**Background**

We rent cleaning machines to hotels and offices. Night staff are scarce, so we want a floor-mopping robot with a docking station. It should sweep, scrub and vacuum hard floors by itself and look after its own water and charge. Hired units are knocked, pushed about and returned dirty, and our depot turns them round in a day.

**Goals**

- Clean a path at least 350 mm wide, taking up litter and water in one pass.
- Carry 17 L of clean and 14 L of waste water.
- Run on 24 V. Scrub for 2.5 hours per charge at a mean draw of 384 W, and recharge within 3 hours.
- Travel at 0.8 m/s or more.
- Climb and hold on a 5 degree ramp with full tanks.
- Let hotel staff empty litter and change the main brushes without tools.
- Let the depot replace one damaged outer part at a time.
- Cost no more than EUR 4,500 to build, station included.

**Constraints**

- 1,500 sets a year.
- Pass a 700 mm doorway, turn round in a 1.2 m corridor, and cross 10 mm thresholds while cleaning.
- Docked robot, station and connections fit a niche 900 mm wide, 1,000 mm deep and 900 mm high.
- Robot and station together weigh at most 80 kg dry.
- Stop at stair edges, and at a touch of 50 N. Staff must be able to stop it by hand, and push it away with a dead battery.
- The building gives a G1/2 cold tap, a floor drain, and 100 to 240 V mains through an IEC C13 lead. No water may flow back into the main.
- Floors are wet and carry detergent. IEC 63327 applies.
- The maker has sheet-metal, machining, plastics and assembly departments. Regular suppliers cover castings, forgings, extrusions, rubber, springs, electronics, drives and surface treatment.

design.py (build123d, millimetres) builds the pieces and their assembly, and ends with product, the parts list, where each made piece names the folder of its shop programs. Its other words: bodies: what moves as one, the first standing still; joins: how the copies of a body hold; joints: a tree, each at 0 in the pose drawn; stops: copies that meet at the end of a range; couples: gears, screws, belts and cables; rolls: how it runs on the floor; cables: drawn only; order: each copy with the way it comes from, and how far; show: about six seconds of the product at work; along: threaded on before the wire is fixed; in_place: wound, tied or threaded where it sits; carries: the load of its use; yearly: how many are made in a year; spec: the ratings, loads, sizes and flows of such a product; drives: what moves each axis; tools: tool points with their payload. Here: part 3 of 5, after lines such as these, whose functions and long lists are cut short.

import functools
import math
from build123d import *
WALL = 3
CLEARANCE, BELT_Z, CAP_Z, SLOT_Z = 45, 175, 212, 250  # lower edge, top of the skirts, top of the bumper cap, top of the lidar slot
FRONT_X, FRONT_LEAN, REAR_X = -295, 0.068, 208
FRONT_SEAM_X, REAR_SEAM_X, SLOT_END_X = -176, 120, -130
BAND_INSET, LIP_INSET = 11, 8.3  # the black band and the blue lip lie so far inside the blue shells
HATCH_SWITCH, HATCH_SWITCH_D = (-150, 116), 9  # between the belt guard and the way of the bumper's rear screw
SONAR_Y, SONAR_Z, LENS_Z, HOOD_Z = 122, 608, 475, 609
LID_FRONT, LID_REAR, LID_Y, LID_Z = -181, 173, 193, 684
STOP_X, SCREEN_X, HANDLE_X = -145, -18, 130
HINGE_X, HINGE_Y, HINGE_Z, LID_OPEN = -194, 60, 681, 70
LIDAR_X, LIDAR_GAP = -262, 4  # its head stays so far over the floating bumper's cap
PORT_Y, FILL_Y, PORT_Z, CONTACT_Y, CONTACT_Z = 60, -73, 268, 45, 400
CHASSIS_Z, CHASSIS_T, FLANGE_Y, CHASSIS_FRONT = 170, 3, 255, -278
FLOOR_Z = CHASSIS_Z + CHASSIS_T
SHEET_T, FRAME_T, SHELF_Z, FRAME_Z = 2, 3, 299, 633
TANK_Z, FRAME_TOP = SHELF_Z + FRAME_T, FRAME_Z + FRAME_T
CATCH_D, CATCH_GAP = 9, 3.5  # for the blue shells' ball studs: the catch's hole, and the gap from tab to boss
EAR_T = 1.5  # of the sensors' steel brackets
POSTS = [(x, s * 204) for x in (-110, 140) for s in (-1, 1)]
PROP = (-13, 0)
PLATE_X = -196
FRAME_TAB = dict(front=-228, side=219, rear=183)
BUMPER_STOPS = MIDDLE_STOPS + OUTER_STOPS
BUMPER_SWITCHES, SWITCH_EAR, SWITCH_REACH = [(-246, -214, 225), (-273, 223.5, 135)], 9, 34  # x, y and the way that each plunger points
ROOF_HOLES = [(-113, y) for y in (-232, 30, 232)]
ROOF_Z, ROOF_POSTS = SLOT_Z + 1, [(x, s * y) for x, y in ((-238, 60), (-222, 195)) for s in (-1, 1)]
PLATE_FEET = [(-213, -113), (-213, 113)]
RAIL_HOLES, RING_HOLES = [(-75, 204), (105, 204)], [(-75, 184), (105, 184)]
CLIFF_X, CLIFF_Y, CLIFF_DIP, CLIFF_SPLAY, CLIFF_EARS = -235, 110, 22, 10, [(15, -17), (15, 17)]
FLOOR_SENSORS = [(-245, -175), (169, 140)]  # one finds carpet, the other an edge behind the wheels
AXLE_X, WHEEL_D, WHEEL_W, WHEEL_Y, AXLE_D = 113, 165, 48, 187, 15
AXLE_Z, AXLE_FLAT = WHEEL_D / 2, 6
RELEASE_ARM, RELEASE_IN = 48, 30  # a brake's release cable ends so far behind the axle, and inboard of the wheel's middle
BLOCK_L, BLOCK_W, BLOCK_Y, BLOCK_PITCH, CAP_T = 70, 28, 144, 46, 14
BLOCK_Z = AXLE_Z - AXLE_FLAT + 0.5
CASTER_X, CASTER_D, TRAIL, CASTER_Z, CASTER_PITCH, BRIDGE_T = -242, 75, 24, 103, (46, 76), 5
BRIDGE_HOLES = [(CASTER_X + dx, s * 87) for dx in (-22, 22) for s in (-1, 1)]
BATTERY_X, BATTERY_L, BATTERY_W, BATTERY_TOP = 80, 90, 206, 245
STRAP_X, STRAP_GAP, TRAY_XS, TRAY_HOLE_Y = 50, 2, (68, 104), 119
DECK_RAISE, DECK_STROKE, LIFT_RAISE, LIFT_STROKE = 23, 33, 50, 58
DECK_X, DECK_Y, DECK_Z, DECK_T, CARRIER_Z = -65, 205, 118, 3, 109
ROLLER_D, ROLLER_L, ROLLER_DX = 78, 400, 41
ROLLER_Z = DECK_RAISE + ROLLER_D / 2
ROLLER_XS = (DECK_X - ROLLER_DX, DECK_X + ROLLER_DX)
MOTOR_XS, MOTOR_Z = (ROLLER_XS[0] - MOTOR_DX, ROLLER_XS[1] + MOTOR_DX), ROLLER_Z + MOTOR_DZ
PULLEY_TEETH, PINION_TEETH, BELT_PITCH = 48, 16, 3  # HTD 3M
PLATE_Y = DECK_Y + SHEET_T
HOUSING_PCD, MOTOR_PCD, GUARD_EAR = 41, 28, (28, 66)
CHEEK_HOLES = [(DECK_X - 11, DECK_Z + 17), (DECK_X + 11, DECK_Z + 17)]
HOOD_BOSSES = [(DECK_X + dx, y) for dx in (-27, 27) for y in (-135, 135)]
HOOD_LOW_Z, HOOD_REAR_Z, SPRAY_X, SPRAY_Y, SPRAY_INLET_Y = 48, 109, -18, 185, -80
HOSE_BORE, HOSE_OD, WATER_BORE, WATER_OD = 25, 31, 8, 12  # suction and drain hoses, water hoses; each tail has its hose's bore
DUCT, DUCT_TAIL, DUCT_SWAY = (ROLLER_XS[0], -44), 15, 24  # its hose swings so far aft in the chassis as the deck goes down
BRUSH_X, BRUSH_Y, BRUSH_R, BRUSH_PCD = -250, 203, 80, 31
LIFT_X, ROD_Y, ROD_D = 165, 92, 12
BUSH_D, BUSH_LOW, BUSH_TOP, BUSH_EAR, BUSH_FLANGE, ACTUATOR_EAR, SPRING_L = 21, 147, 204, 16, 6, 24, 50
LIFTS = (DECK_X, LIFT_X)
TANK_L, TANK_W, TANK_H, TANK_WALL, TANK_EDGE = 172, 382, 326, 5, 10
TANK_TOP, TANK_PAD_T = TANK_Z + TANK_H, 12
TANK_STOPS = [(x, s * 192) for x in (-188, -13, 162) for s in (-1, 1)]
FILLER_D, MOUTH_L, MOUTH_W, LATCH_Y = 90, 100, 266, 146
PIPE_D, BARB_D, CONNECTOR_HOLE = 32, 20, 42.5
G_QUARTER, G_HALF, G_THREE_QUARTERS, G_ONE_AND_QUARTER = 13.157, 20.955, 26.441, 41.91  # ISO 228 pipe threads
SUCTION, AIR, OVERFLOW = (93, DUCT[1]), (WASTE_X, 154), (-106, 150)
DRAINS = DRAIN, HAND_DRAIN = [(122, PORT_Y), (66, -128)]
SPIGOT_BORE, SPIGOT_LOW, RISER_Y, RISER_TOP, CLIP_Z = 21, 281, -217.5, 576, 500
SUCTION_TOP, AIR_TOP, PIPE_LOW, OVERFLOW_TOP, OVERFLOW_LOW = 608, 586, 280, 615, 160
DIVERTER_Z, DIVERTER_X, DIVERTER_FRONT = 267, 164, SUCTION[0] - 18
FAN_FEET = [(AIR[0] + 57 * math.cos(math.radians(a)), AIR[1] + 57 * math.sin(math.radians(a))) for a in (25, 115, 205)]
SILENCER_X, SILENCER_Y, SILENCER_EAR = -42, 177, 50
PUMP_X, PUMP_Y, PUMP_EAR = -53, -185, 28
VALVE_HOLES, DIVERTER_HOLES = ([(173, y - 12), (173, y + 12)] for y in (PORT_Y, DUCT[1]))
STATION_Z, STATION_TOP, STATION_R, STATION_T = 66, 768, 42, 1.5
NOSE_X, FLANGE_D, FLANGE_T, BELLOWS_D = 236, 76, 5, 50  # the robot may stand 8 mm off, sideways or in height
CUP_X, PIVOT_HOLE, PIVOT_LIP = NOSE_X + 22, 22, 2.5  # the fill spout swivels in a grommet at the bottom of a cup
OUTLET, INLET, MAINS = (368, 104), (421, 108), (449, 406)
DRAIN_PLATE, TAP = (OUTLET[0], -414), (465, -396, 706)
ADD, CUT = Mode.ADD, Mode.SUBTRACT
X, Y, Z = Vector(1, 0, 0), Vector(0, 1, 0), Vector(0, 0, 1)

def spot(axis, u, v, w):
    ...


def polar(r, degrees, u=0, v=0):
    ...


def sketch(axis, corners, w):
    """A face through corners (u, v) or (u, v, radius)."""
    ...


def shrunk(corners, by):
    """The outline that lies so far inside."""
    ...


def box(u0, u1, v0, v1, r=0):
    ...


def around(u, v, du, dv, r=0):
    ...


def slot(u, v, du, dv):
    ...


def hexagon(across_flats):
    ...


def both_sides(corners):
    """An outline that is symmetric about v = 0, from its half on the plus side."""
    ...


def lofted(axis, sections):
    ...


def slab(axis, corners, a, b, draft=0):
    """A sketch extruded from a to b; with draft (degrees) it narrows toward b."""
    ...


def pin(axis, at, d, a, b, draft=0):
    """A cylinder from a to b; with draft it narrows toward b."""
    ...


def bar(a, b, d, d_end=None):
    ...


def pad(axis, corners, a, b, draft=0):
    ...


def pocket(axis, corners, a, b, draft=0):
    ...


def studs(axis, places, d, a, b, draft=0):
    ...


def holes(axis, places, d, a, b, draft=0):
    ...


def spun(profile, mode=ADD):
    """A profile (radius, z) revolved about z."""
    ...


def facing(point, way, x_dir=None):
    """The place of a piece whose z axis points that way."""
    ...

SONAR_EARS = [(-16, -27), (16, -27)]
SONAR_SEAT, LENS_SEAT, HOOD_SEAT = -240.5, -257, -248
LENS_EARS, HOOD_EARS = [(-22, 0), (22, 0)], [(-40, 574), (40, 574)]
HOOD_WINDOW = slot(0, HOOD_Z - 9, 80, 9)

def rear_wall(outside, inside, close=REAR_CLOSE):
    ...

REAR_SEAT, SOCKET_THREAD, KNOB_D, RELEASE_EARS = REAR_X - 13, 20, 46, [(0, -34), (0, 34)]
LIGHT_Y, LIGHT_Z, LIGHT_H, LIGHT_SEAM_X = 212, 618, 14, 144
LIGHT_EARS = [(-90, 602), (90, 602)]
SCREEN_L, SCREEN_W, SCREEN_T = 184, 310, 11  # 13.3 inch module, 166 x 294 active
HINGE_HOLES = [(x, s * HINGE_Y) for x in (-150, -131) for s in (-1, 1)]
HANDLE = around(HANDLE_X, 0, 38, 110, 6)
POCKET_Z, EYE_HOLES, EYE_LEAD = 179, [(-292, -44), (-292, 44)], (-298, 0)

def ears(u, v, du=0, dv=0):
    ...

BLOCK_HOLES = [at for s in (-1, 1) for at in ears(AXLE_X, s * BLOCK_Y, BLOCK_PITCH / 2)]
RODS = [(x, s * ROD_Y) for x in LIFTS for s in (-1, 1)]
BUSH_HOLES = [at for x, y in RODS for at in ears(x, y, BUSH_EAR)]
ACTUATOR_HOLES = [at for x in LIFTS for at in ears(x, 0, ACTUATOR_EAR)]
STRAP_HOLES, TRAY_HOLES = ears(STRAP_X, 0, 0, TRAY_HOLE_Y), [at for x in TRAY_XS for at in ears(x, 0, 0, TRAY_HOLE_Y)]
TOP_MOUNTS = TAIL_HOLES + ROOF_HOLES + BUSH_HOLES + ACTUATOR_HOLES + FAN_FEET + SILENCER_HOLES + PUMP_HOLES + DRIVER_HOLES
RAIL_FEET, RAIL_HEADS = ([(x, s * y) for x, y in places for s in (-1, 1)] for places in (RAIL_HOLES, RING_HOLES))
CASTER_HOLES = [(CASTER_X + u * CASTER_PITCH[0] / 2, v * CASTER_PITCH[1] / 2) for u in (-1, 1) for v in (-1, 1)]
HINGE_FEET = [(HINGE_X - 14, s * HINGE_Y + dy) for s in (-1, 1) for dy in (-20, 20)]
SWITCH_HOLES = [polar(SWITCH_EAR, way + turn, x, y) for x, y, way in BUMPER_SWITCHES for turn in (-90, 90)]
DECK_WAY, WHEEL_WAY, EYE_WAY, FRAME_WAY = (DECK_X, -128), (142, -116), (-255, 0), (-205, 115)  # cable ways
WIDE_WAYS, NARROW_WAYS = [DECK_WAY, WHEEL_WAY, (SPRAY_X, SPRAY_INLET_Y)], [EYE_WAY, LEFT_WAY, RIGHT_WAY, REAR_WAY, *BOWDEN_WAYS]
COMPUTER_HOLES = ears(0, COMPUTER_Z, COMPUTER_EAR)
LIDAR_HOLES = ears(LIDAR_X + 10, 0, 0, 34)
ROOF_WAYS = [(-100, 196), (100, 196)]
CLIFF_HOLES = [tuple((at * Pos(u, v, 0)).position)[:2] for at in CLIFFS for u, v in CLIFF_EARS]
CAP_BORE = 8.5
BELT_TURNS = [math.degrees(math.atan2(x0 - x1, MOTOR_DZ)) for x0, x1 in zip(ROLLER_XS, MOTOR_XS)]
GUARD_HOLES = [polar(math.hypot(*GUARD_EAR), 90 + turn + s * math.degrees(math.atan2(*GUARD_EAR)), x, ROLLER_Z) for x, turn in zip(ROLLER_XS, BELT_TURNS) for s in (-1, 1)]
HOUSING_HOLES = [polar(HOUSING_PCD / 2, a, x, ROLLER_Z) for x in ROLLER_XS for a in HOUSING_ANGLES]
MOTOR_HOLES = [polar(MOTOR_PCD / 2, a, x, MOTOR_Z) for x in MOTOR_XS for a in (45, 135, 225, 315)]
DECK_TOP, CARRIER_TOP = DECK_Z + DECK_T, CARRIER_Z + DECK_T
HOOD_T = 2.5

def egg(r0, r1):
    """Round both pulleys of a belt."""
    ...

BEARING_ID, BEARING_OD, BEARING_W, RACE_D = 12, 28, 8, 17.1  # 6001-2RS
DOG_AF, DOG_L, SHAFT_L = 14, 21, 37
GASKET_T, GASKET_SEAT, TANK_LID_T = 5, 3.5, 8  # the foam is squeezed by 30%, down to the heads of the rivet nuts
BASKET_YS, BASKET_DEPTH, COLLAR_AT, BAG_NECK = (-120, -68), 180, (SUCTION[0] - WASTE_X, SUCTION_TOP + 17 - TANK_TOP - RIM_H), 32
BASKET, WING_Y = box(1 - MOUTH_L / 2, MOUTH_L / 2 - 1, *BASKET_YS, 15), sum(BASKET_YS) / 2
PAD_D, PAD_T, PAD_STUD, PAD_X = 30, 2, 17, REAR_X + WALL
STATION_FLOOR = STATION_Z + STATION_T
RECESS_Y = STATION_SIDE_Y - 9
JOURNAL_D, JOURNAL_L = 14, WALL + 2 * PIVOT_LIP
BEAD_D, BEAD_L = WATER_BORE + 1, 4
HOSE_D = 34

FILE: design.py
def make_stud_catch():
    r = CATCH_D / 2
    return make_round((2.2, -FRAME_T - 1.5), (r - 0.5, -FRAME_T - 1.5), (r + 0.7, -FRAME_T), (r, -FRAME_T), (r, 0), (r + 2, 0), (r + 2, 1.5), (3.4, 1.5), (2.2, 0))


def make_ring_terminal():
    with BuildPart() as p:
        pad("z", slot(0, -4, 12, 20), 0, 1)
        studs("y", [(0, 3.5)], 6.5, -9, -20)
        holes("z", [(0, 0)], 6.4, 0, 1)
    return p.part


def make_thermistor():
    with BuildPart() as p:
        pad("z", slot(0, 3, 11, 17), 0, 0.5)
        studs("y", [(0, 2)], 4, 8, 17)
        holes("z", [(0, 0)], 6.4, 0, 0.5)
    return p.part


def make_ring(bore, outside, z0, z1):
    """Washers, inserts, standoffs, bearing rings, buffers and springs."""
    with BuildPart() as p:
        spun(box(bore / 2, outside / 2, z0, z1))
    return p.part


def make_round(*profile):
    with BuildPart() as p:
        spun(list(profile))
    return p.part


def make_stud():
    return make_round((0, 0), (2, 0), (2, 11.5), (1.5, 12), (0, 12))


def make_weld_stud():
    """ISO 13918 PT M4, for capacitor-discharge welding."""
    return make_round((0, 0), (2.75, 0), (2.75, 0.8), (2, 0.8), (2, 11.5), (1.5, 12), (0, 12))


def eared(length, width, high, places, d):
    """A unit's case on a 3 mm foot that reaches out to its screws."""
    us, vs = [u for u, _ in places], [v for _, v in places]
    pad("z", around(0, 0, length, width, 3), 0, high)
    pad("z", box(min(us) - 6, max(us) + 6, min(vs) - 6, max(vs) + 6, 3), 0, 3)
    holes("z", places, d, 0, 3)


def make_unit(length, width, high, places, d, fins=0):
    with BuildPart() as p:
        eared(length, width, high, places, d)
        if fins:
            add([slab("z", around(0, (k - (fins - 1) / 2) * width / (fins + 1), length, 4), high - 6, high) for k in range(fins)], mode=CUT)
    return p.part


# ---- Bought units
def make_hub_stator():
    out = WHEEL_Y - BLOCK_Y - BLOCK_W / 2
    with BuildPart() as p:
        spun([(0, 14.9), (59.5, 14.9), (59.5, -14.9), (12, -14.9), (12, -out), (AXLE_D / 2, -out), (AXLE_D / 2, -out - BLOCK_W), (0, -out - BLOCK_W)])
        pocket("z", box(-10, -AXLE_FLAT, -10, 10), -out, -out - BLOCK_W)
    return p.part


def make_release_head():
    """On the stator's collar; the cable draws the brake's armature off its disc. Drawn at rest, without its lever"""
    with BuildPart() as p:
        studs("z", [(0, 0)], 36, -28.5, -25.5)
        pad("z", box(0, RELEASE_ARM + 7, -8, 8, 3), -28.5, -25.5)
        pad("z", around(RELEASE_ARM, 0, 14, 16, 3), -RELEASE_IN - 5, -25.5)
        holes("z", [(0, 0)], 24, -28.5, -25.5)
    return p.part


def make_release_case():
    """A quarter turn of its knob pulls both cables past centre, and opens a switch that keeps the drives off"""
    with BuildPart() as p:
        pad("z", slot(0, 0, 14, 2 * RELEASE_EARS[1][1] + 14), -EAR_T, 0)
        pad("z", around(0, 0, 56, 50, 6), -20, 0)
        studs("z", [(13, -6), (-6, 13)], 6, 0, 5)
        holes("z", RELEASE_EARS, 4.5, -EAR_T, 0)
        holes("z", [(0, 0)], 10.1, -16, 0)
    return p.part


def make_release_knob():
    face = REAR_X - REAR_SEAT
    with BuildPart() as p:
        spun([(0, -16), (5, -16), (5, face - WALL), (KNOB_D / 2, face - WALL), (KNOB_D / 2, face), (0, face)])
        pad("z", box(0, 17, -3, 3), 0.5, 5)
        pad("z", slot(0, 0, 12, KNOB_D - 2), face, face + 16, 5)
    return p.part


def make_hub_rotor():
    w = WHEEL_W / 2
    return make_round((0, w + 1), (12, w + 1), (13, w), (62, w), (70, w - 3), (70, 3 - w), (62, -w), (12.05, -w), (12.05, -15), (60, -15), (60, 15), (0, 15))


def make_tyre():
    w = WHEEL_W / 2 - 3
    return make_round((70, -w), (AXLE_Z, -w, 5), (AXLE_Z, w, 5), (70, w))


def make_caster_plate():
    with BuildPart() as p:
        pad("z", around(0, 0, 66, 96, 6), CASTER_Z - 3, CASTER_Z)
        spun([(0, 86), (10, 86), (10, 89.9), (6, 89.9), (6, CASTER_Z - 3), (0, CASTER_Z - 3)])
        holes("z", [(x - CASTER_X, y) for x, y in CASTER_HOLES], 6.6, CASTER_Z - 3, CASTER_Z)
    return p.part


def make_caster_fork():
    axle = (TRAIL, CASTER_D / 2)
    with BuildPart() as p:
        spun([(6.05, 90), (26, 90), (26, CASTER_Z - 3.1, 4), (6.05, CASTER_Z - 3.1)])
        pad("z", both_sides([(-10, 16), (-25, 16, 15)]), 72, 91)  # the pressed fork's round back
        pocket("z", both_sides([(0, 13.1), (-22.1, 13.1, 12.1)]), 72, 90)
        for s in (-1, 1):
            pad("y", [(-10, 91), (19, 91), (TRAIL + 14, axle[1] - 11, 8), (TRAIL - 11, axle[1] - 11, 8), (-10, 72)], s * 13.1, s * 16)
            pad("y", [(u + axle[0], v + axle[1]) for u, v in hexagon(13)], s * 16, s * 21)
        studs("y", [axle], 8, -14, 14)
    return p.part


def make_wheel(d, width, bore):
    return make_round((bore / 2 + 0.05, -width / 2), (d / 2, -width / 2, width / 6), (d / 2, width / 2, width / 6), (bore / 2 + 0.05, width / 2))


def make_roller_motor():
    with BuildPart() as p:
        spun([(0, -85), (21, -85, 2), (21, 0), (8, 0), (8, 2), (3.05, 2), (3.05, -10), (10.2, -10), (10.2, -40), (0, -40)])
        holes("z", [polar(MOTOR_PCD / 2, a) for a in (45, 135, 225, 315)], 3, -7.5, 0)
    return p.part


def make_motor_rotor():
    return make_round((0, -39.9), (10, -39.9), (10, -10.1), (3, -10.1), (3, 33), (0, 33))


BELT_Z0, BELT_W = 21, 9


def pulley_r(teeth):
    return teeth * BELT_PITCH / math.tau - 0.38


def make_pulley(teeth, bore, hub_d, hub, screw, flanged):
    """z is measured out from the drive plate; hub gives the two ends of the boss that takes the two set screws. The large one has no flanges, so the belt slides on."""
    r, z0, z1 = pulley_r(teeth), BELT_Z0 - 0.2, BELT_Z0 + BELT_W + 0.2
    with BuildPart() as p:
        studs("z", [(0, 0)], 2 * r, z0, z1)
        holes("z", [polar(r - 0.2, 360 * k / teeth) for k in range(teeth)], 1.9, z0, z1)
        for ends in ((z0 - 0.8, z0), (z1, z1 + 0.8)):
            studs("z", [(0, 0)], 2 * r + (4.5 if flanged else -3), *ends)
        studs("z", [(0, 0)], hub_d, *hub)
        if bore == BEARING_ID:
            studs("z", [(0, 0)], 16, 2 * BEARING_W, z0)  # bears on the inner ring
        holes("z", [(0, 0)], bore, 0, 40)
        for axis in "xy":
            holes(axis, [(0, sum(hub) / 2)], screw, 0, hub_d)
    return p.part


def make_belt():
    with BuildPart() as p:
        pad("z", egg(pulley_r(PULLEY_TEETH) + 1.3, pulley_r(PINION_TEETH) + 1.3), BELT_Z0, BELT_Z0 + BELT_W)
        pocket("z", egg(pulley_r(PULLEY_TEETH), pulley_r(PINION_TEETH)), BELT_Z0, BELT_Z0 + BELT_W)
    return p.part


def roller_ends():
    end = ROLLER_L / 2
    pocket("z", hexagon(DOG_AF + 0.3), end, PLATE_Y - DOG_L - 1.5)  # the roller floats by 1.5 between dog and idler pin
    studs("z", [(0, 0)], BEARING_OD + 3, -end, -end - 1)
    holes("z", [(0, 0)], BEARING_OD - 0.7, -end, -end - 1)  # the idler bearing snaps behind this lip
    holes("z", [(0, 0)], BEARING_OD, -end, BEARING_W - end)
    holes("z", [(0, 0)], 22, -end, BEARING_W + 4 - end)


def make_sweep_roller():
    """Six spiral rows of bristle."""
    star = [polar(r, 60 * k + da) for k in range(6) for r, da in ((20, -14), (ROLLER_D / 2, -9), (ROLLER_D / 2, 9), (20, 14))]
    with BuildPart() as p:
        add(Solid.extrude_linear_with_rotation(sketch("z", star, 5 - ROLLER_L / 2), (0, 0, 0), (0, 0, ROLLER_L - 10), 240))
        for s in (-1, 1):
            studs("z", [(0, 0)], 44, s * (ROLLER_L / 2 - 5), s * ROLLER_L / 2)
        roller_ends()
    return p.part


def make_scrub_roller():
    """Dense rings of tufts."""
    end, pitch = ROLLER_L / 2, 13
    pile = [at for k in range(30) for z in [5 - end + k * pitch] for at in ((22, z + 2.5), (ROLLER_D / 2, z + 1), (ROLLER_D / 2, z + pitch - 1), (22, z + pitch - 2.5))]
    with BuildPart() as p:
        spun([(0, -end), (22, -end), *pile, (22, end), (0, end)])
        roller_ends()
    return p.part

def make_brush_motor():
    with BuildPart() as p:
        spun([(0, 62), (17, 62), (17, 26), (18.5, 26), (18.5, 0), (6.5, 0), (6.5, -3), (5.05, -3), (5.05, 4), (10.2, 4), (10.2, 14), (0, 14)])
        holes("z", ears(0, 0, BRUSH_PCD / 2), 3, 0, 7)
    return p.part


BRUSH_SEAT = 82


def make_brush_spindle():
    end = BRUSH_SEAT - DECK_TOP
    with BuildPart() as p:
        spun([(0, 13.9), (10, 13.9), (10, 4.1), (5, 4.1), (5, -9), (0, -9)])
        pad("z", hexagon(8), end, -9)
        holes("z", [(0, 0)], 4, end, end + 12)
    return p.part


def make_side_brush():
    tufts = [bar((*polar(15, a), root), (*polar(reach, a), DECK_RAISE + 2.9), 3, 6.4) for reach, root, turn in ((BRUSH_R - 4, 72, 0), (BRUSH_R - 13, 67, 0.5)) for a in [360 * (k + turn) / 30 for k in range(30)]]
    with BuildPart() as p:
        spun([(0, 60), (22, 60), (26, 66), (20, 76), (11, 80), (11, 101), (0, 101)])
        add(tufts)
        pocket("z", hexagon(8.2), BRUSH_SEAT, 101)
        holes("z", [(0, 0)], 4.5, 60, BRUSH_SEAT)
        holes("z", [(0, 0)], 9, 60, BRUSH_SEAT - 4)
    return p.part


def make_actuator_case():
    with BuildPart() as p:
        pad("z", slot(0, 0, 2 * ACTUATOR_EAR + 12, 36), 0, 4)
        spun([(0, 0), (18, 0), (18, 115, 3), (0, 115)])
        holes("z", [(0, 0)], 16.1, 0, 88)
        holes("z", ears(0, 0, ACTUATOR_EAR), 4.5, 0, 4)
    return p.part


def make_actuator_rod():
    return make_round((0, -14), (4, -14), (4, SPRING_L), (8, SPRING_L), (8, 138), (0, 138))


def make_guide_bush():
    with BuildPart() as p:
        studs("z", [(0, 0)], BUSH_D, BUSH_LOW - FLOOR_Z, BUSH_TOP - FLOOR_Z)
        pad("z", slot(0, 0, 2 * BUSH_EAR + 10, 27), 0, BUSH_FLANGE)
        holes("z", [(0, 0)], ROD_D + 0.08, BUSH_LOW - FLOOR_Z, BUSH_TOP - FLOOR_Z)
        holes("z", ears(0, 0, BUSH_EAR), 4.5, 0, BUSH_FLANGE)
    return p.part


def make_tank_pad():
    """Drawn free: the tanks squeeze it by a third."""
    with BuildPart() as p:
        pad("z", around(0, 177, 200, 14), FRAME_TOP, FRAME_TOP - TANK_PAD_T)
    return p.part


def make_battery_pad():
    """Drawn free: the battery squeezes it by a third."""
    with BuildPart() as p:
        pad("z", around(STRAP_X, 0, 22, BATTERY_W - 20), BATTERY_TOP + STRAP_GAP, BATTERY_TOP + STRAP_GAP - 3)
    return p.part


BATTERY_SOCKET = (30, 215)


def make_battery():
    with BuildPart() as p:
        pad("x", box(-BATTERY_W / 2, BATTERY_W / 2, CLEARANCE + SHEET_T, BATTERY_TOP, 4), -BATTERY_L / 2, BATTERY_L / 2)
        pad("x", around(*BATTERY_SOCKET, 26, 14, 2), -BATTERY_L / 2, -BATTERY_L / 2 - 0.4)  # keyed socket
    return p.part


MOUNT_H, EXHAUST_Z = 12, 202


def make_blower():
    z0, dy = FLOOR_Z + MOUNT_H, SILENCER_Y - AIR[1]
    with BuildPart() as p:
        spun([(0, z0), (48, z0), (48, 262, 8), (19, 262), (19, PIPE_LOW + 10), (0, PIPE_LOW + 10)])
        for x, y in FAN_FEET:
            studs("z", [((x - AIR[0]) * f, (y - AIR[1]) * f) for f in (0.85, 1)], 14, z0, z0 + 3)
        studs("x", [(dy, EXHAUST_Z)], 30, 0, -78)
        holes("z", [(x - AIR[0], y - AIR[1]) for x, y in FAN_FEET], 4.5, z0, z0 + 3)
        spun([(0, z0 + 3), (42, z0 + 3), (42, 250), (14, 250), (14, PIPE_LOW), (PIPE_D / 2, PIPE_LOW), (PIPE_D / 2, PIPE_LOW + 10), (0, PIPE_LOW + 10)], CUT)
        holes("x", [(dy, EXHAUST_Z)], 26, 0, -78)
    return p.part


def make_pump():
    with BuildPart() as p:
        eared(84, 40, 42, ears(0, 0, 0, PUMP_EAR), 4.5)
        studs("z", ears(20, 0, 12), WATER_BORE, 42, 54)
        holes("z", ears(20, 0, 12), 5, 25, 54)
        holes("x", [(0, 27)], 5, 8, 32)
    return p.part


def make_drain_valve():
    """Its cuff takes the tank's spigot, and its actuator hangs under the ball."""
    x, ball = DRAIN[0], 152
    with BuildPart() as p:
        pad("x", around(0, PORT_Z, 34, 34, 6), x - 17, 190)
        studs("x", [(0, PORT_Z)], 44, ball - 14, ball + 12)
        studs("z", [(ball, 0)], 26, PORT_Z, PORT_Z - 28)
        pad("z", box(129, 191, -34, 18, 6), PORT_Z - 84, PORT_Z - 28)
        pad("z", box(166, 180, -19, 19, 3), PORT_Z, SHELF_Z)
        studs("z", [(x, 0)], HOSE_OD + 1, PORT_Z, SHELF_Z - 1)
        studs("x", [(0, PORT_Z)], 34, 190, REAR_X - WALL)
        studs("x", [(0, PORT_Z)], G_THREE_QUARTERS, REAR_X - WALL, REAR_X + FLANGE_T)
        holes("z", [(x, 0)], HOSE_BORE, SPIGOT_LOW - 1, SHELF_Z)
        holes("z", [(x, 0)], SPIGOT_BORE, PORT_Z - 10, SPIGOT_LOW)
        holes("x", [(0, PORT_Z)], 20, x, REAR_X + FLANGE_T)
        holes("z", [(u, v - PORT_Y) for u, v in VALVE_HOLES], 4, SHELF_Z - 10, SHELF_Z)
    return p.part


def make_diverter():
    """Joins the suction pipe to the squeegee or to the brush housing; drawn open to both"""
    x, z = SUCTION[0], DIVERTER_Z
    with BuildPart() as p:
        pad("x", around(0, z, 34, 34, 6), DIVERTER_FRONT, 180)
        pad("z", box(100, 138, 12, 44, 4), z - 14, z + 17)  # motor
        pad("z", box(166, 180, -19, 19, 3), z, SHELF_Z)
        studs("z", [(x, 0)], PIPE_D + 3.6, z, PIPE_LOW + 10)
        studs("x", [(0, z)], HOSE_BORE, DIVERTER_FRONT, DIVERTER_FRONT - DUCT_TAIL)
        studs("z", [(DIVERTER_X, 0)], HOSE_BORE, z, z - 37)
        holes("z", [(x, 0)], PIPE_D, PIPE_LOW, PIPE_LOW + 10)
        holes("z", [(x, 0)], 21, z, PIPE_LOW)
        holes("x", [(0, z)], 21, DIVERTER_FRONT - DUCT_TAIL, DIVERTER_X + 11)
        holes("z", [(DIVERTER_X, 0)], 21, z, z - 37)
        holes("z", [(u, v - DUCT[1]) for u, v in DIVERTER_HOLES], 4, SHELF_Z - 10, SHELF_Z)
    return p.part


def make_elbow(bore, depth, high, turn, reach):
    """A socket on a pipe's end at z = 0, with its outlet turned so far from +x."""
    z, mouth = high - 15, polar(reach, turn)
    with BuildPart() as p:
        spun([(0, -depth), (bore / 2 + 3.5, -depth), (bore / 2 + 3.5, high, 6), (0, high)])
        add(bar((0, 0, z), (*mouth, z), HOSE_BORE))
        holes("z", [(0, 0)], bore, -depth, 0)
        holes("z", [(0, 0)], bore - 5, 0, z + 11)
        add(bar((0, 0, z), (*mouth, z), 21), mode=CUT)
    return p.part


def make_connector():
    """Its flange and washer lie inside the tank's floor, and the pipe is cemented through it."""
    bore, r = PIPE_D / 2 + 0.05, G_ONE_AND_QUARTER / 2
    return make_round((bore, -10), (r, -10), (r, TANK_WALL), (27, TANK_WALL), (27, TANK_WALL + 5), (20, TANK_WALL + 5), (20, 30), (bore, 30))


CAGE_DY, CAGE_LOW, CAGE_SEAT, FLOAT_D = -66, -52, 36, 38


def make_float_cage():
    """Its head stands in the tank's mouth. When the full switch trips, the floating ball is still 34 mm under its seat; the air draws it shut only once the water has risen 14 mm more."""
    head, top = MOUTH_W / 2 - AIR[1] - 1, CAGE_SEAT + 25
    with BuildPart() as p:
        pad("z", slot(0, CAGE_DY / 2, 39, 39 - CAGE_DY), 3, 26)
        pad("z", box(-19.5, 19.5, CAGE_DY, head), 26, top)
        studs("z", [(0, 0)], 39, -10, 3)
        studs("z", [(0, CAGE_DY)], FLOAT_D + 8, CAGE_LOW, top)
        pocket("z", box(-14, 14, CAGE_DY + FLOAT_D / 2 + 4, 13, 4), 5, 24)
        pocket("z", box(-14, 14, CAGE_DY + FLOAT_D / 2 + 4, head - 2, 4), 5, CAGE_SEAT + 6)  # the air comes down here from the head
        pocket("z", box(-14, 14, CAGE_DY - 14, head - 2, 4), CAGE_SEAT + 4, top - 2)
        holes("z", [(0, 0)], PIPE_D + 0.1, -10, 0)
        holes("z", [(0, 0)], 26, 0, 22)
        holes("z", [(0, CAGE_DY)], 26, 0, CAGE_SEAT + 4)
        holes("z", [(0, CAGE_DY)], FLOAT_D + 3, CAGE_LOW + 3, CAGE_SEAT)
        for z0, z1, wide in ((CAGE_LOW + FLOAT_D + 9, CAGE_SEAT - 4, 24), (CAGE_LOW + 3, CAGE_LOW + 11, 10)):  # windows, and inlets for the water
            pocket("x", box(CAGE_DY - wide / 2, CAGE_DY + wide / 2, z0, z1, 3), -25, 25)
            pocket("y", box(-wide / 2, wide / 2, z0, z1, 3), CAGE_DY - 25, CAGE_DY)
    return p.part


def make_filter_bag():
    """Drawn blown up. It takes the fine dust of dry work, and comes out for scrubbing."""
    room, low, wall = shrunk(BASKET, 8.5), 2 - BASKET_DEPTH, BASKET_YS[1]
    with BuildPart() as p:
        pad("z", room, low, -1)
        studs("y", [COLLAR_AT], BAG_NECK - 0.4, wall - 9, wall + 2)
        studs("y", [COLLAR_AT], BAG_NECK + 8, wall, wall + 2)
        pocket("z", shrunk(room, 1), low + 1, -2)
        holes("y", [COLLAR_AT], HOSE_BORE - 0.6, wall - 10, wall + 2)
    return p.part


def make_float():
    with BuildPart() as p:
        Sphere(FLOAT_D / 2)
    return p.part


def make_spigot():
    """Its flange is spun on to the underside of the tank's floor."""
    bore, r, low = SPIGOT_BORE / 2, HOSE_BORE / 2, SPIGOT_LOW - TANK_Z
    return make_round((bore, 0), (bore, low), (r - 0.8, low), (r, low + 3), (r, -3), (23, -3), (23, 0))


def make_hand_hose():
    """Drawn free, without its ribs"""
    (x, y), bend = HAND_DRAIN, 38
    with BuildPart() as p:
        with BuildLine() as path:
            FilletPolyline((x, y, SHELF_Z - 1), (x, y, SPIGOT_LOW - bend), (x, RISER_Y, SPIGOT_LOW - bend), (x, RISER_Y, RISER_TOP), radius=bend)
        with BuildSketch(Plane((x, y, SHELF_Z - 1))):
            Circle(HOSE_OD / 2)
            Circle(HOSE_BORE / 2 - 0.3, mode=CUT)
        sweep(path=path.line)
    return p.part


def make_hose_plug():
    r = HOSE_BORE / 2
    return make_round((0, -20), (r - 1, -20), (r, -16), (r, 0), (HOSE_OD / 2, 0), (HOSE_OD / 2, 6, 2), (0, 6))


def make_hose_clip():
    """Origin on the head of its rivet nut."""
    middle, r = -RISER_Y - TANK_W / 2 - GASKET_SEAT, HOSE_OD / 2
    with BuildPart() as p:
        pad("y", box(-11, 11, 0, middle - 8, 1), -8, 8)
        studs("y", [(0, middle)], HOSE_OD + 5, -8, 8)
        holes("y", [(0, middle)], HOSE_OD, -8, 8)
        pocket("y", [(-r + 2, middle), (r - 2, middle), (r - 2, middle + 9), (r + 2, middle + 14), (0, middle + 22), (-r - 2, middle + 14), (-r + 2, middle + 9)], -8, 8)
        holes("z", [(0, 0)], 5.5, 0, 2.5)
        holes("z", [(0, 0)], 10.5, 2.5, middle)
    return p.part


def make_drain_seal():
    """A bellows, drawn as docked, pressed in by 5 mm. Its lip turns inward, so the water's head presses it on the robot's flange."""
    r, end = BELLOWS_D / 2, NOSE_X - REAR_X - FLANGE_T + 0.6
    fold = [(r - 1, 5.5), (r - 1, 8), (r - 5, 12), (r + 1, 17), (r - 5, end)]
    return make_round((13.5, 5.5), (13.5, -12), (16, -12), (16, 0), (20, 0), (r - 1, 4), *fold[1:], *[(u - 1.8, v) for u, v in fold[::-1]])


def make_cable_grommet(hole, sheet):
    r = hole / 2
    return make_round((r - 1.5, -1.5), (r + 1, -1.5), (r + 1, 0), (r, 0), (r, sheet), (r + 2, sheet), (r + 2, sheet + 1.5), (r - 1.5, sheet + 1.5))


def make_filler_cap():
    r = FILLER_D / 2
    return make_round((1, 9), (r - 3, 9), (r - 3, -12), (r - 1, -12), (r + 1, -8), (r + 1, 0), (r + 7, 0), (r + 7, 12, 3), (1, 12))


def make_rubber_mount(d, high, tapped=True):
    """An M4 stud below; the buffers have no thread above."""
    top = [(2, high), (2, high - 7), (0, high - 7)] if tapped else [(0, high)]
    return make_round((0, -6), (2, -6), (2, 0), (d / 2, 0), (d / 2, high, 0 if tapped else 2), *top)


def make_shoulder_screw():
    """ISO 7379, 8 x 10 with M6."""
    with BuildPart() as p:
        spun([(0, -11), (3, -11), (3, 0), (4, 0), (4, 10.25), (6.5, 10.25), (6.5, 15.5), (0, 15.5)])
        pocket("z", hexagon(4), 12, 15.5)
    return p.part


SNAP_STEM = [(BARB_D / 2, 0), (BARB_D / 2, TANK_WALL), (BARB_D / 2 + 0.4, TANK_WALL + 0.4), (BARB_D / 2 - 1, 13)]


def make_barb():
    tail = WATER_BORE / 2
    return make_round((3, -18), (tail - 0.4, -18), (BEAD_D / 2, BEAD_L - 18), (tail, BEAD_L - 18), (tail, -3), (13, -3), (13, 0), *SNAP_STEM, (3, 13))


def make_level_sensor():
    return make_round((0, -14), (8, -14), (8, -3), (13, -3), (13, 0), *SNAP_STEM, (0, 13))


def make_full_switch():
    """Drawn in one piece, its float level"""
    return make_round((0, -3), (13, -3), (13, 0), *SNAP_STEM, (5, 13), (5, 20), (8, 22), (8, 50, 3), (0, 50))


def sensor_plate(outline, places, lead=10):
    """The plate that the screws hold, and the case behind it; the sensor looks along +z from its seat."""
    pad("z", outline, -EAR_T, 0)
    holes("z", places, 4.5, -EAR_T, 0)
    pad("z", around(0, 0, 24, 18, 2), -lead, -EAR_T)


def make_sonar(reach=12.5):
    """Twin ultrasonic unit."""
    with BuildPart() as p:
        sensor_plate(box(-26, 26, -33, 14, 4), SONAR_EARS, 8)
        pad("z", slot(0, 0, 53, 30), 0, reach)
        holes("z", ears(0, 0, 11.5), 19, reach - 0.6, reach)
    return p.part


def make_lens_camera():
    with BuildPart() as p:
        sensor_plate(around(0, 0, 56, 26, 4), LENS_EARS)
        spun([(0, 0), (9.4, 0), (9.4, 10.5), (7, 10.5), (7, 9), (4, 11, 4), (0, 11)])
    return p.part


def make_hood_camera():
    """In the robot's own frame; its window lies in the underside of the hood."""
    with BuildPart() as p:
        pad("x", box(-48, 48, HOOD_EARS[0][1] - 7, HOOD_Z + 4, 4), HOOD_SEAT, HOOD_SEAT + EAR_T)
        pad("x", box(-45, 45, HOOD_Z - 24, HOOD_Z + 4, 4), HOOD_SEAT + EAR_T, HOOD_SEAT + 15)
        holes("x", HOOD_EARS, 4.5, HOOD_SEAT, HOOD_SEAT + EAR_T)
        pad("x", shrunk(HOOD_WINDOW, 0.5), HOOD_SEAT, -274)
        pocket("y", [(-263, HOOD_Z - 14), (-275, HOOD_Z - 3), (-280, HOOD_Z - 20)], -50, 50)
    return p.part


def make_bumper_camera():
    """Its slanted face looks up and ahead."""
    face = Plane((-296, 0, POCKET_Z + 14), x_dir=Y, z_dir=(-28, 0, 18))
    with BuildPart() as p:
        add(lofted("z", [(POCKET_Z, box(-305, -283, -61, 61)), (POCKET_Z + 28, box(-287, -279.5, -77, 77))]))
        pad("z", box(-284.5, -279.5, -77, 77), POCKET_Z + 28, CAP_Z - 1, 10)  # ledge
        add(face.location * slab("z", slot(0, 0, 78, 17), -2, 1), mode=CUT)
        add([face.location * pin("z", (u, 0), d, -2, -0.5) for u, d in ((28, 11), (8, 12), (-22, 7))])
        holes("z", EYE_HOLES, 3, POCKET_Z, POCKET_Z + 7)
    return p.part


def make_lidar():
    """It hangs head down through the roof of the slot."""
    low = CAP_Z + LIDAR_GAP - ROOF_Z - SHEET_T
    with BuildPart() as p:
        spun([(0, low), (17, low, 2), (19, low + 13), (21, low + 13), (23, -2), (23, 0), (26, 0), (26, 22, 3), (0, 22)])
        pad("z", slot(10, 0, 12, 80), 0, 2.5)
        holes("z", [(x - LIDAR_X, y) for x, y in LIDAR_HOLES], 3.4, 0, 2.5)
    return p.part


def make_tail_light():
    zs = (LIGHT_Z - 10, LIGHT_Z + 10)
    with BuildPart() as p:
        add(rear_wall([(BAND_INSET + 0.2, z) for z in zs], [(BAND_INSET + 6, z) for z in zs]) & slab("x", slot(0, LIGHT_Z, 2 * LIGHT_Y - 1, LIGHT_H - 1), 160, REAR_X))
        for y, z in LIGHT_EARS:
            pad("x", box(y - 7, y + 7, z - 7, LIGHT_Z - 1), FRAME_TAB["rear"] - EAR_T, FRAME_TAB["rear"])
            pad("x", box(y - 7, y + 7, LIGHT_Z - 5, LIGHT_Z - 1), FRAME_TAB["rear"], REAR_X - BAND_INSET - 3)
        holes("x", LIGHT_EARS, 4.5, FRAME_TAB["rear"] - EAR_T, FRAME_TAB["rear"])
    return p.part


CHECK_L = 44


def make_check_valve():
    """Origin on its sealing face."""
    tail, r = WATER_BORE / 2, G_QUARTER / 2
    return make_round((3, -8), (r, -8), (r, 0), (8.5, 0), (8.5, CHECK_L - 18), (tail, CHECK_L - 16), (tail, CHECK_L - BEAD_L), (BEAD_D / 2, CHECK_L - BEAD_L), (tail - 0.4, CHECK_L), (3, CHECK_L))


def make_pivot_grommet():
    bore, r = JOURNAL_D / 2, PIVOT_HOLE / 2
    return make_round((bore, 0), (r + 3, 0), (r + 3, -PIVOT_LIP), (r, -PIVOT_LIP), (r, PIVOT_LIP - JOURNAL_L), (r + 1.5, PIVOT_LIP - JOURNAL_L), (r, -JOURNAL_L), (bore, -JOURNAL_L))


def make_o_ring():
    with BuildPart() as p:
        Torus(5.25, 1)
    return p.part


def make_port_flange():
    """Screws on from outside, and clamps its port in the rear panel."""
    with BuildPart() as p:
        spun([(G_THREE_QUARTERS / 2, 0), (FLANGE_D / 2, 0), (FLANGE_D / 2, FLANGE_T, 1), (G_THREE_QUARTERS / 2, FLANGE_T)])
    return p.part


def make_plunger():
    """Sprung contact, pressed in by 5 mm of its 10 as it sits."""
    out = NOSE_X + 13 - PAD_X - PAD_T
    with BuildPart() as p:
        pad("z", slot(0, 0, 22, 54), -EAR_T, 0)
        spun([(0, -20), (10, -20), (10, 15), (6, 15), (6, out, 2), (0, out)])
        holes("z", ears(0, 0, 0, 20), 4.5, -EAR_T, 0)
    return p.part


LID_BEZEL, STATION_BEZEL = 8, 1.5


def make_stop_body(bezel):
    return make_round((0, -42), (10, -42), (10, -18), (11, -18), (11, 0), (15, 0), (15, bezel - 1), (14, bezel), (0, bezel))


def make_stop_cap():
    return make_round((0, 0), (13, 0), (13, 3), (11.5, 4), (12.5, 11), (16.5, 13, 1), (16.5, 20, 3.5), (0, 20))


def make_lamp():
    return make_round((0, -12), (2.3, -12), (2.9, -0.3 - STATION_T), (2.6, -STATION_T), (2.6, 0), (3.2, 0), (2.6, 0.8), (0, 0.8))


def make_main_switch():
    return make_round((0, -18), (9.4, -18), (10.5, -0.5 - WALL), (9.9, -WALL), (9.9, 0), (11.5, 0), (11.5, 2), (8, 2), (7.5, 4), (0, 4))


def make_pull_case():
    """A finger pushes the flap in, and hooks under the rim."""
    with BuildPart() as p:
        pad("z", HANDLE, WALL, 5, 3)
        pad("z", shrunk(HANDLE, WALL + 0.1), -22, WALL)
        for s in (-1, 1):
            pad("x", [(s * 51.8, -WALL), (s * 52.7, -WALL), (s * 51.8, -10)], HANDLE_X - 8, HANDLE_X + 8)
        pocket("z", shrunk(HANDLE, 5), -20, 3)
        pocket("z", around(HANDLE_X + 3, 0, 22, 96, 1), 3, 5)
    return p.part


def make_pull_flap():
    """Drawn shut, without its pivot"""
    with BuildPart() as p:
        pad("z", around(HANDLE_X + 3, 0, 21.4, 96, 1), 3, 5)
    return p.part


def make_screen():
    with BuildPart() as p:
        pad("z", around(0, 0, SCREEN_L, SCREEN_W, 3), 0, SCREEN_T)
    return p.part


def make_hinge_base():
    foot = FRAME_TOP - HINGE_Z
    with BuildPart() as p:
        pad("z", box(-22, -6, -28, 28, 2), foot, foot + 3)
        for s in (-1, 1):
            pad("y", [(-22, foot), (-6, foot), (-6, -16), (3.5, -7), (3.5, 3.4, 3.3), (-2.7, 3.4, 3.3), (-12, -20), (-22, -35)], s * 8.1, s * 11)
            pad("y", [(-6, -16), (-6, -5), (4, -3), (31, -3), (31, -12)], s * 8.1, s * 11)
        add(slab("y", box(1, 4, -28, -16), -9, 9).rotate(Axis.Y, -LID_OPEN))  # the stop
        studs("y", [(0, 0)], 4, -9, 9)
        holes("z", ears(-14, 0, 0, 20), 4.5, foot, foot + 3)
    return p.part


def make_hinge_arm():
    """A gooseneck that passes under the ring's ledge."""
    top = LID_Z - HINGE_Z
    with BuildPart() as p:
        revolve(sketch("z", box(34, 41, -8, 8), 0), Axis.Y, 90)
        pad("y", box(-5, 1, -40.5, 0), -8, 8)
        studs("y", [(0, 0)], 7, -8, 8)
        pad("z", box(34, 73, -8, 8), -3, top)
        holes("y", [(0, 0)], 4.05, -8, 8)
        holes("z", [(x - HINGE_X, 0) for x, y in HINGE_HOLES if y > 0], 4, -3, top)
    return p.part


def make_speaker():
    with BuildPart() as p:
        pad("z", around(0, 0, 22, 46, 3), -64, 0)
        holes("x", [(0, -42)], 36, -11, -9)
        holes("z", ears(0, 0, 0, 11), 4, -7, 0)
    return p.part


def make_cliff_sensor():
    """Stands on the slot's roof; its slanted face looks down and ahead."""
    face = Plane((0, 0, 9), x_dir=Y, z_dir=Vector(-1, 0, 0).rotate(Axis.Y, -CLIFF_DIP))
    with BuildPart() as p:
        pad("y", [(9 * math.tan(math.radians(CLIFF_DIP)), 0), (22, 0), (22, 12), (2, 30), polar(15, 90 + CLIFF_DIP, 0, 9)], -11, 11)
        pad("z", slot(CLIFF_EARS[0][0], 0, 10, 44), 0, 2.5)
        add([face.location * pin("z", (u, 0), 7, -1, 0) for u in (-4.5, 4.5)], mode=CUT)
        holes("z", CLIFF_EARS, 3.4, 0, 2.5)
    return p.part


def make_hatch_switch():
    """Snaps into the chassis' flange from outside. The hatch holds its plunger in, and it opens as the hatch comes off; drawn pressed"""
    r = HATCH_SWITCH_D / 2
    return make_round((0, -16), (r - 0.4, -16), (r + 0.5, -0.5 - CHASSIS_T), (r - 0.1, -CHASSIS_T), (r - 0.1, 0), (6, 0), (6, 2), (2, 2), (2, 11), (0, 11))


def make_bumper_switch():
    """It opens after 1.5 mm, and its slots set it 1 mm off the bumper; drawn at rest, without its travel"""
    with BuildPart() as p:
        pad("z", box(-9, 14, -14, 14, 2), -9, 0)
        studs("x", [(0, -4.5)], 7, 14, SWITCH_REACH)
        add([slab("z", slot(0, v, 9.5, 4.5), -9, 0) for v in (-SWITCH_EAR, SWITCH_EAR)], mode=CUT)
    return p.part


def make_floor_sensor():
    with BuildPart() as p:
        pad("z", box(-7, 26, -9, 9, 2), -3, 0)
        pad("z", box(8, 26, -9, 9, 2), -18, 0)
        holes("z", [(0, 0)], 4.5, -3, 0)
    return p.part


def make_foot():
    with BuildPart() as p:
        pad("z", around(0, 0, 38, 38, 1.5), 0, STATION_Z)
        holes("z", [(0, 0)], 8, STATION_Z - 16, STATION_Z)
    return p.part


def make_station_unit(port, stub_d, reach, width, screws, tail):
    """The drain pump and the inlet valve: a case on the floor, a stub through the side and a barbed tail on top."""
    x, z = port
    with BuildPart() as p:
        pad("z", box(x - width / 2, x + width / 2, -128, -80, 5), STATION_FLOOR, z + 26)
        for u, v in screws:
            pad("z", box(min(u, x) - 6, max(u, x) + 6, min(v, -115) - 6, v + 6, 3), STATION_FLOOR, STATION_FLOOR + 3)
        holes("z", screws, 3.4, STATION_FLOOR, STATION_FLOOR + 3)
        studs("y", [port], stub_d, -128, -reach)
        studs("y", [port], stub_d + 7, WALL - RECESS_Y + 4, WALL - RECESS_Y)
        studs("z", [(x, -105)], tail, z, z + 44)
        studs("z", [(x, -105)], tail + 1, z + 44 - BEAD_L, z + 44, 12)
        holes("y", [port], stub_d - 8, -100, -reach)
        holes("z", [(x, -105)], 0.75 * tail, z, z + 44)
    return p.part


def make_mains_inlet():
    with BuildPart() as p:
        pad("z", around(0, 0, 31, 50, 2), 0, 2)
        pad("z", around(0, 0, 27, 47, 1), -22, 0)
        for s in (-1, 1):
            pad("x", [(s * 23.4, -WALL), (s * 24.2, -WALL), (s * 23.4, -9)], -5, 5)
        pocket("z", [(-12, -21), (12, -21), (12, -9), (7, -4), (-7, -4), (-12, -9)], -14, 2)
        pad("z", around(0, 12, 19, 13, 1), 2, 5, 8)
    return p.part


def hose(points, ways, outside, bore, lead):
    """Straight for lead at both ends."""
    a, b, u, v = Vector(points[0]), Vector(points[-1]), Vector(ways[0]), Vector(ways[1])
    path = Wire([Edge.make_line(a, a + u * lead), Edge.make_spline([a + u * lead, *map(Vector, points[1:-1]), b - v * lead], [u, v]), Edge.make_line(b - v * lead, b)])
    add(Solid.sweep(Face(Wire.make_circle(outside / 2, Plane(a, z_dir=u)), [Wire.make_circle(bore / 2, Plane(a, z_dir=u))]), path))


def make_drain_hose():
    x, z = OUTLET
    with BuildPart() as p:
        hose([(x, -RECESS_Y - 1, z), (x, -272, z - 2), (x, -335, 89), (x, -390, 60), (*DRAIN_PLATE, 2)], [(0, -1, 0), (0, 0, -1)], HOSE_D, 28, 20)
        add(bar((x, -RECESS_Y - 1, z), (x, -RECESS_Y - 13, z), 43) - bar((x, -RECESS_Y, z), (x, -RECESS_Y - 14, z), 31))  # cuff
    return p.part


GLAND_H = 8
UNION_Y, UNION_Z, UNION_L = -RECESS_Y - GLAND_H - 1, TAP[2] - 18, 20


def make_tap_hose():
    x, z = INLET
    with BuildPart() as p:
        with BuildLine() as path:
            FilletPolyline((x, UNION_Y - UNION_L, z), (x, -330, z), (*TAP[:2], 320), (*TAP[:2], UNION_Z - UNION_L), radius=[125, 700])
        with BuildSketch(Plane((x, UNION_Y - UNION_L, z), z_dir=Y)):
            Circle(7.5)
            Circle(5, mode=CUT)
        sweep(path=path.line)
    return p.part


def make_hose_union():
    with BuildPart() as p:
        pad("z", hexagon(24), 0, UNION_L)
        spun([(G_HALF / 2, 0), (12, 0), (14, 1), (14, 12), (9, UNION_L), (5, UNION_L), (5, 12), (G_HALF / 2, 12)], Mode.INTERSECT)
    return p.part


def make_hose_ferrule():
    with BuildPart() as p:
        spun([(G_HALF / 2, 0), (12, 0), (12, UNION_L), (5, UNION_L), (5, 12), (G_HALF / 2, 12)])
    return p.part


def make_gland_nut():
    with BuildPart() as p:
        pad("z", hexagon(27), 0, GLAND_H)
        spun([(G_HALF / 2, 0), (16, 0), (16, 3), (12, GLAND_H), (G_HALF / 2, GLAND_H)], Mode.INTERSECT)
    return p.part


def make_tap():
    """The building's bib tap; the wall that holds it is left out"""
    with BuildPart() as p:
        revolve(Face(Wire.make_circle(8.5, Plane((0, 0, -14)))), Axis((14, 0, -14), Y), 90)
        studs("z", [(0, 0)], 17, -18, -14)
        studs("z", [(0, 0)], G_HALF, -30, -18)
        studs("x", [(0, 0)], 17, 14, 48)
        pad("x", hexagon(22), 40, 48)
        studs("x", [(0, 0)], 30, 48, 55)
        studs("z", [(29, 0)], 16, 0, 34)
        pad("y", [(39, 20), (39, 41, 8), (6, 45), (-8, 54, 2), (-11, 44, 2), (4, 39), (19, 34), (19, 30)], -5, 5)
        holes("z", [(0, 0)], 10, -30, -14)
    return p.part


# ---- Where each copy stands
PLACES, SETS, BODIES, CLINCHED = {}, {}, {}, []
HERE = Location()
UP, DOWN, LEFT, RIGHT, AHEAD, ASTERN = (0, 0, 1), (0, 0, -1), (0, -1, 0), (0, 1, 0), (-1, 0, 0), (1, 0, 0)


def place(piece, where=HERE, body="chassis", called=None):
    """Copies of a piece on a body; the order of assembly calls them by the piece's name, or as given."""
    for location in where if isinstance(where, list) else [where]:
        PLACES.setdefault(piece, []).append(location)
        name = f"{piece}-{len(PLACES[piece])}"
        SETS.setdefault(called or piece, []).append((name, location))
        BODIES.setdefault(body, []).append(name)


def on(way, level, places):
    """Places on a face that looks that way."""
    axis = "xyz"[[abs(c) for c in way].index(1)]
    return [facing(spot(axis, u, v, level), way) for u, v in places]


def clinch(sheet, d, where, body="chassis", called=None):
    """Nuts pressed into the far face of a sheet."""
    piece = f"Clinch nut M{d}"
    place(piece, where, body, called or f"{sheet.rsplit('-', 1)[0].lower()} nuts")
    CLINCHED.extend([f"{piece}-{len(PLACES[piece]) - k}", sheet, "press"] for k in range(len(where)))


def inside_both(level, places):
    return on(RIGHT, -level, places) + on(LEFT, level, places)


def looking(way, x, y, z):
    """A sensor that looks along x, upright."""
    return facing((x, y, z), way, (0, way[0], 0))


def deck_side(x, z, y=-PLATE_Y, turn=0):
    return facing((x, y, z), LEFT, (1, 0, 0)) * Rot(0, 0, turn)


for piece in ("Chassis", "Shelf", "Top frame", "Electronics plate", "Slot roof", "Battery tray", "Battery strap", "Caster bridge", "Front shell", "Visor", "Left panel", "Right panel", "Left band", "Right band", "Rear panel",
              "Rear band", "Top ring", "Bumper", "Left skirt", "Right skirt", "Tail cover", "Hood camera", "Bumper camera", "Tail light"):
    place(piece)

# frame
place("Lower post", on(UP, FLOOR_Z, POSTS + [PROP]))
place("Upper post", on(UP, TANK_Z, POSTS))
place("Post stud", on(UP, SHELF_Z + 16.5, POSTS))
place("Screw M6x12", on(DOWN, CHASSIS_Z, POSTS + [PROP]), called="post feet")
place("Screw M6x12", on(UP, TANK_Z, [PROP]) + on(UP, FRAME_TOP, POSTS), called="post heads")
place("Screw M4x8", on(UP, TANK_Z + FRAME_T, PLATE_FEET), called="plate feet")
place("Screw M4x8", on(UP, FLOOR_Z + SHEET_T, ROOF_HOLES), called="roof screws")
place("Roof post", on(UP, ROOF_Z + SHEET_T, ROOF_POSTS))
place("Screw M6x12", on(DOWN, ROOF_Z, ROOF_POSTS), called="roof post feet")
place("Screw M6x12", on(UP, TANK_Z, ROOF_POSTS), called="roof post heads")
RAIL_X = (RAIL_HOLES[0][0] + RAIL_HOLES[1][0]) / 2
for piece in ("Tank rail", "Tank pad"):
    place(piece, [Pos(RAIL_X, 0, 0) * Rot(0, 0, a) for a in (0, 180)])
place("Rubber stop", on(UP, TANK_Z, TANK_STOPS), called="tank stops")
place("Screw M4x8", on(UP, FRAME_TOP + SHEET_T, RAIL_FEET), called="rail screws")
for d, way, level, places in ((4, DOWN, CHASSIS_Z, TOP_MOUNTS), (4, UP, FLOOR_Z, FLOOR_SENSORS + SWITCH_HOLES), (4, ASTERN, CHASSIS_FRONT - 7 + CHASSIS_T, BUMPER_STOPS),
                              (5, DOWN, CHASSIS_Z, STRAP_HOLES), (5, UP, FLOOR_Z, TRAY_HOLES), (6, UP, FLOOR_Z, BRIDGE_HOLES)):
    clinch("Chassis-1", d, on(way, level, places))
clinch("Shelf-1", 4, on(DOWN, SHELF_Z, PLATE_FEET + TANK_STOPS))
clinch("Top frame-1", 4, on(DOWN, FRAME_Z, RAIL_FEET))
clinch("Electronics plate-1", 4, on(DOWN, FRAME_Z - FRAME_T, HINGE_FEET) + on(ASTERN, PLATE_X + FRAME_T, COMPUTER_HOLES))
clinch("Slot roof-1", 3, on(DOWN, ROOF_Z, LIDAR_HOLES + CLIFF_HOLES))
clinch("Caster bridge-1", 6, on(UP, CASTER_Z + BRIDGE_T, CASTER_HOLES))
for k, s in ((1, 1), (2, -1)):
    clinch(f"Tank rail-{k}", 4, on(DOWN, LID_Z - WALL - SHEET_T, [(x, s * y) for x, y in RING_HOLES]), called=f"rail {k} nuts")

place("Wide grommet", on(UP, CHASSIS_Z, WIDE_WAYS))
place("Narrow grommet", on(UP, CHASSIS_Z, NARROW_WAYS))
place("Sheet grommet", on(ASTERN, SLOT_END_X + 4, ROOF_WAYS), called="roof grommets")
place("Narrow grommet", on(UP, FRAME_Z, [FRAME_WAY]), called="frame grommet")

# running gear
for side, s in (("left", -1), ("right", 1)):
    hub = facing((AXLE_X, s * WHEEL_Y, AXLE_Z), (0, s, 0), UP)
    place("Wheel block", Pos(AXLE_X, s * BLOCK_Y, BLOCK_Z))
    place("Wheel cap", Pos(AXLE_X, s * BLOCK_Y, AXLE_Z - AXLE_FLAT))
    place("Hub stator", hub, called=f"{side} hub motor")
    place("Release head", facing((AXLE_X, s * WHEEL_Y, AXLE_Z), (0, s, 0), ASTERN), called=f"{side} hub motor")
    place("Hub rotor", hub, f"{side} wheel", f"{side} hub motor")
    place("Tyre", hub, f"{side} wheel", f"{side} hub motor")

place("Cap screw M8x20", on(UP, FLOOR_Z, BLOCK_HOLES), called="block screws")
place("Cap screw M8x20", on(DOWN, AXLE_Z - AXLE_FLAT - CAP_T + CAP_BORE, BLOCK_HOLES), called="cap screws")
place("Caster plate", Pos(CASTER_X, 0, 0), called="caster")
place("Caster fork", Pos(CASTER_X, 0, 0), "caster fork", "caster")
place("Caster wheel", facing((CASTER_X + TRAIL, 0, CASTER_D / 2), RIGHT), "caster wheel", "caster")
place("Screw M6x12", on(DOWN, CHASSIS_Z - BRIDGE_T, BRIDGE_HOLES), called="bridge screws")
place("Screw M6x12", on(DOWN, CASTER_Z - 3, CASTER_HOLES), called="caster screws")
place("Battery", Pos(BATTERY_X, 0, 0))
place("Battery pad")
place("Screw M5x8", on(UP, FLOOR_Z + SHEET_T, STRAP_HOLES), called="strap screws")
place("Screw M5x8", on(DOWN, CHASSIS_Z - SHEET_T, TRAY_HOLES), called="tray screws")

# the two lifts
place("Guide bush", [Pos(x, y, FLOOR_Z) for x, y in RODS])
place("Actuator case", [Pos(x, 0, FLOOR_Z) for x in LIFTS], called="actuators")
place("Screw M4x10", on(UP, FLOOR_Z + 4, ACTUATOR_HOLES), called="actuator screws")
place("Screw M4x12", on(UP, FLOOR_Z + BUSH_FLANGE, BUSH_HOLES), called="bush screws")
for body, x, low, rod, buffer, stroke in (("deck", DECK_X, DECK_Z, "Deck rod", "Deck buffer", DECK_STROKE), ("rear tool", LIFT_X, CARRIER_Z, "Lift rod", "Buffer", LIFT_STROKE)):
    rods, top = ears(x, 0, 0, ROD_Y), low + DECK_T
    place("Actuator rod", Pos(x, 0, top), body, "actuators")
    place("Float spring", Pos(x, 0, top), body, f"{body} spring")
    place("Lock nut M8", on(DOWN, low, [(x, 0)]), body, f"{body} nut")
    place(rod, on(UP, top, rods), body)
    place(buffer, on(UP, top, rods), body, f"{body} buffers")
    place("Screw M6x12", on(DOWN, low, rods), body, f"{body} rod screws")
    place("Stop washer", on(UP, BUSH_TOP + stroke, rods), body, f"{body} stop washers")
    place("Screw M6x12", on(UP, BUSH_TOP + stroke + 1.6, rods), body, f"{body} stop screws")

# brush deck
for piece in ("Deck bridge", "Drive plate", "Roller door", "Brush housing", "Box rail", "Dust box", "Right dust box"):
    place(piece, body="deck")
place("Spray pipe", Pos(SPRAY_X, 0, HOOD_REAR_Z), "deck")
clinch("Deck bridge-1", 4, on(UP, DECK_TOP, HOOD_BOSSES), "deck")
clinch("Deck bridge-1", 5, inside_both(DECK_Y - DECK_T, CHEEK_HOLES), "deck")
clinch("Drive plate-1", 3, on(RIGHT, -DECK_Y, HOUSING_HOLES + GUARD_HOLES), "deck")
place("Screw M4x8", on(DOWN, DECK_Z - HOOD_T, HOOD_BOSSES), "deck", "housing screws")
place("Screw M5x8", on(LEFT, -PLATE_Y, CHEEK_HOLES), "deck", "drive plate screws")
place("Thumb screw M5x10", on(RIGHT, PLATE_Y, CHEEK_HOLES), "deck", "door screws")
for job, x, motor_x, turn in zip(("sweep", "scrub"), ROLLER_XS, MOTOR_XS, BELT_TURNS):
    roller, axis, motor = f"{job} roller", deck_side(x, ROLLER_Z), deck_side(motor_x, MOTOR_Z)
    place(f"{job.title()} roller", deck_side(x, ROLLER_Z, 0), roller)
    place("Drive shaft", axis, roller, f"{job} shaft")
    place("Pulley", axis, roller, f"{job} pulley")
    place("Set screw M4x6", [axis * facing((0, 12, 34), RIGHT), axis * facing((12, 0, 34), ASTERN)], roller, "set screws")
    place("Bearing housing", axis, "deck", f"{job} housing")
    for k in range(2):
        place("Bearing outer", axis * Pos(0, 0, k * BEARING_W), "deck", f"{job} bearing {k + 1}")
        place("Bearing inner", axis * Pos(0, 0, k * BEARING_W), roller, f"{job} bearing {k + 1}")
    place("Bearing outer", deck_side(x, ROLLER_Z, ROLLER_L / 2), roller, f"{job} idler bearing")
    place("Bearing inner", deck_side(x, ROLLER_Z, ROLLER_L / 2), "deck", f"{job} idler bearing")
    place("Idler pin", deck_side(x, ROLLER_Z, DECK_Y), "deck")
    place("Roller motor", deck_side(motor_x, MOTOR_Z, -DECK_Y), "deck", "roller motors")
    place("Motor rotor", deck_side(motor_x, MOTOR_Z, -DECK_Y), f"{job} motor", "roller motors")
    place("Pinion", motor, f"{job} motor", f"{job} pinion")
    place("Set screw M3x4", [motor * facing((0, 7, 16.6), RIGHT), motor * facing((7, 0, 16.6), ASTERN)], f"{job} motor", "set screws")
    place("Belt", deck_side(x, ROLLER_Z, turn=turn), "deck")
    place("Belt guard", deck_side(x, ROLLER_Z, turn=turn), "deck")
place("Screw M6x12", on(RIGHT, PLATE_Y, [(x, ROLLER_Z) for x in ROLLER_XS]), "deck", "idler screws")
place("Screw M3x8", on(LEFT, -PLATE_Y - 4, HOUSING_HOLES) + on(LEFT, -PLATE_Y, MOTOR_HOLES), "deck", "drive screws")
place("Screw M3x6", on(LEFT, -PLATE_Y - 2.5, GUARD_HOLES), "deck", "guard screws")
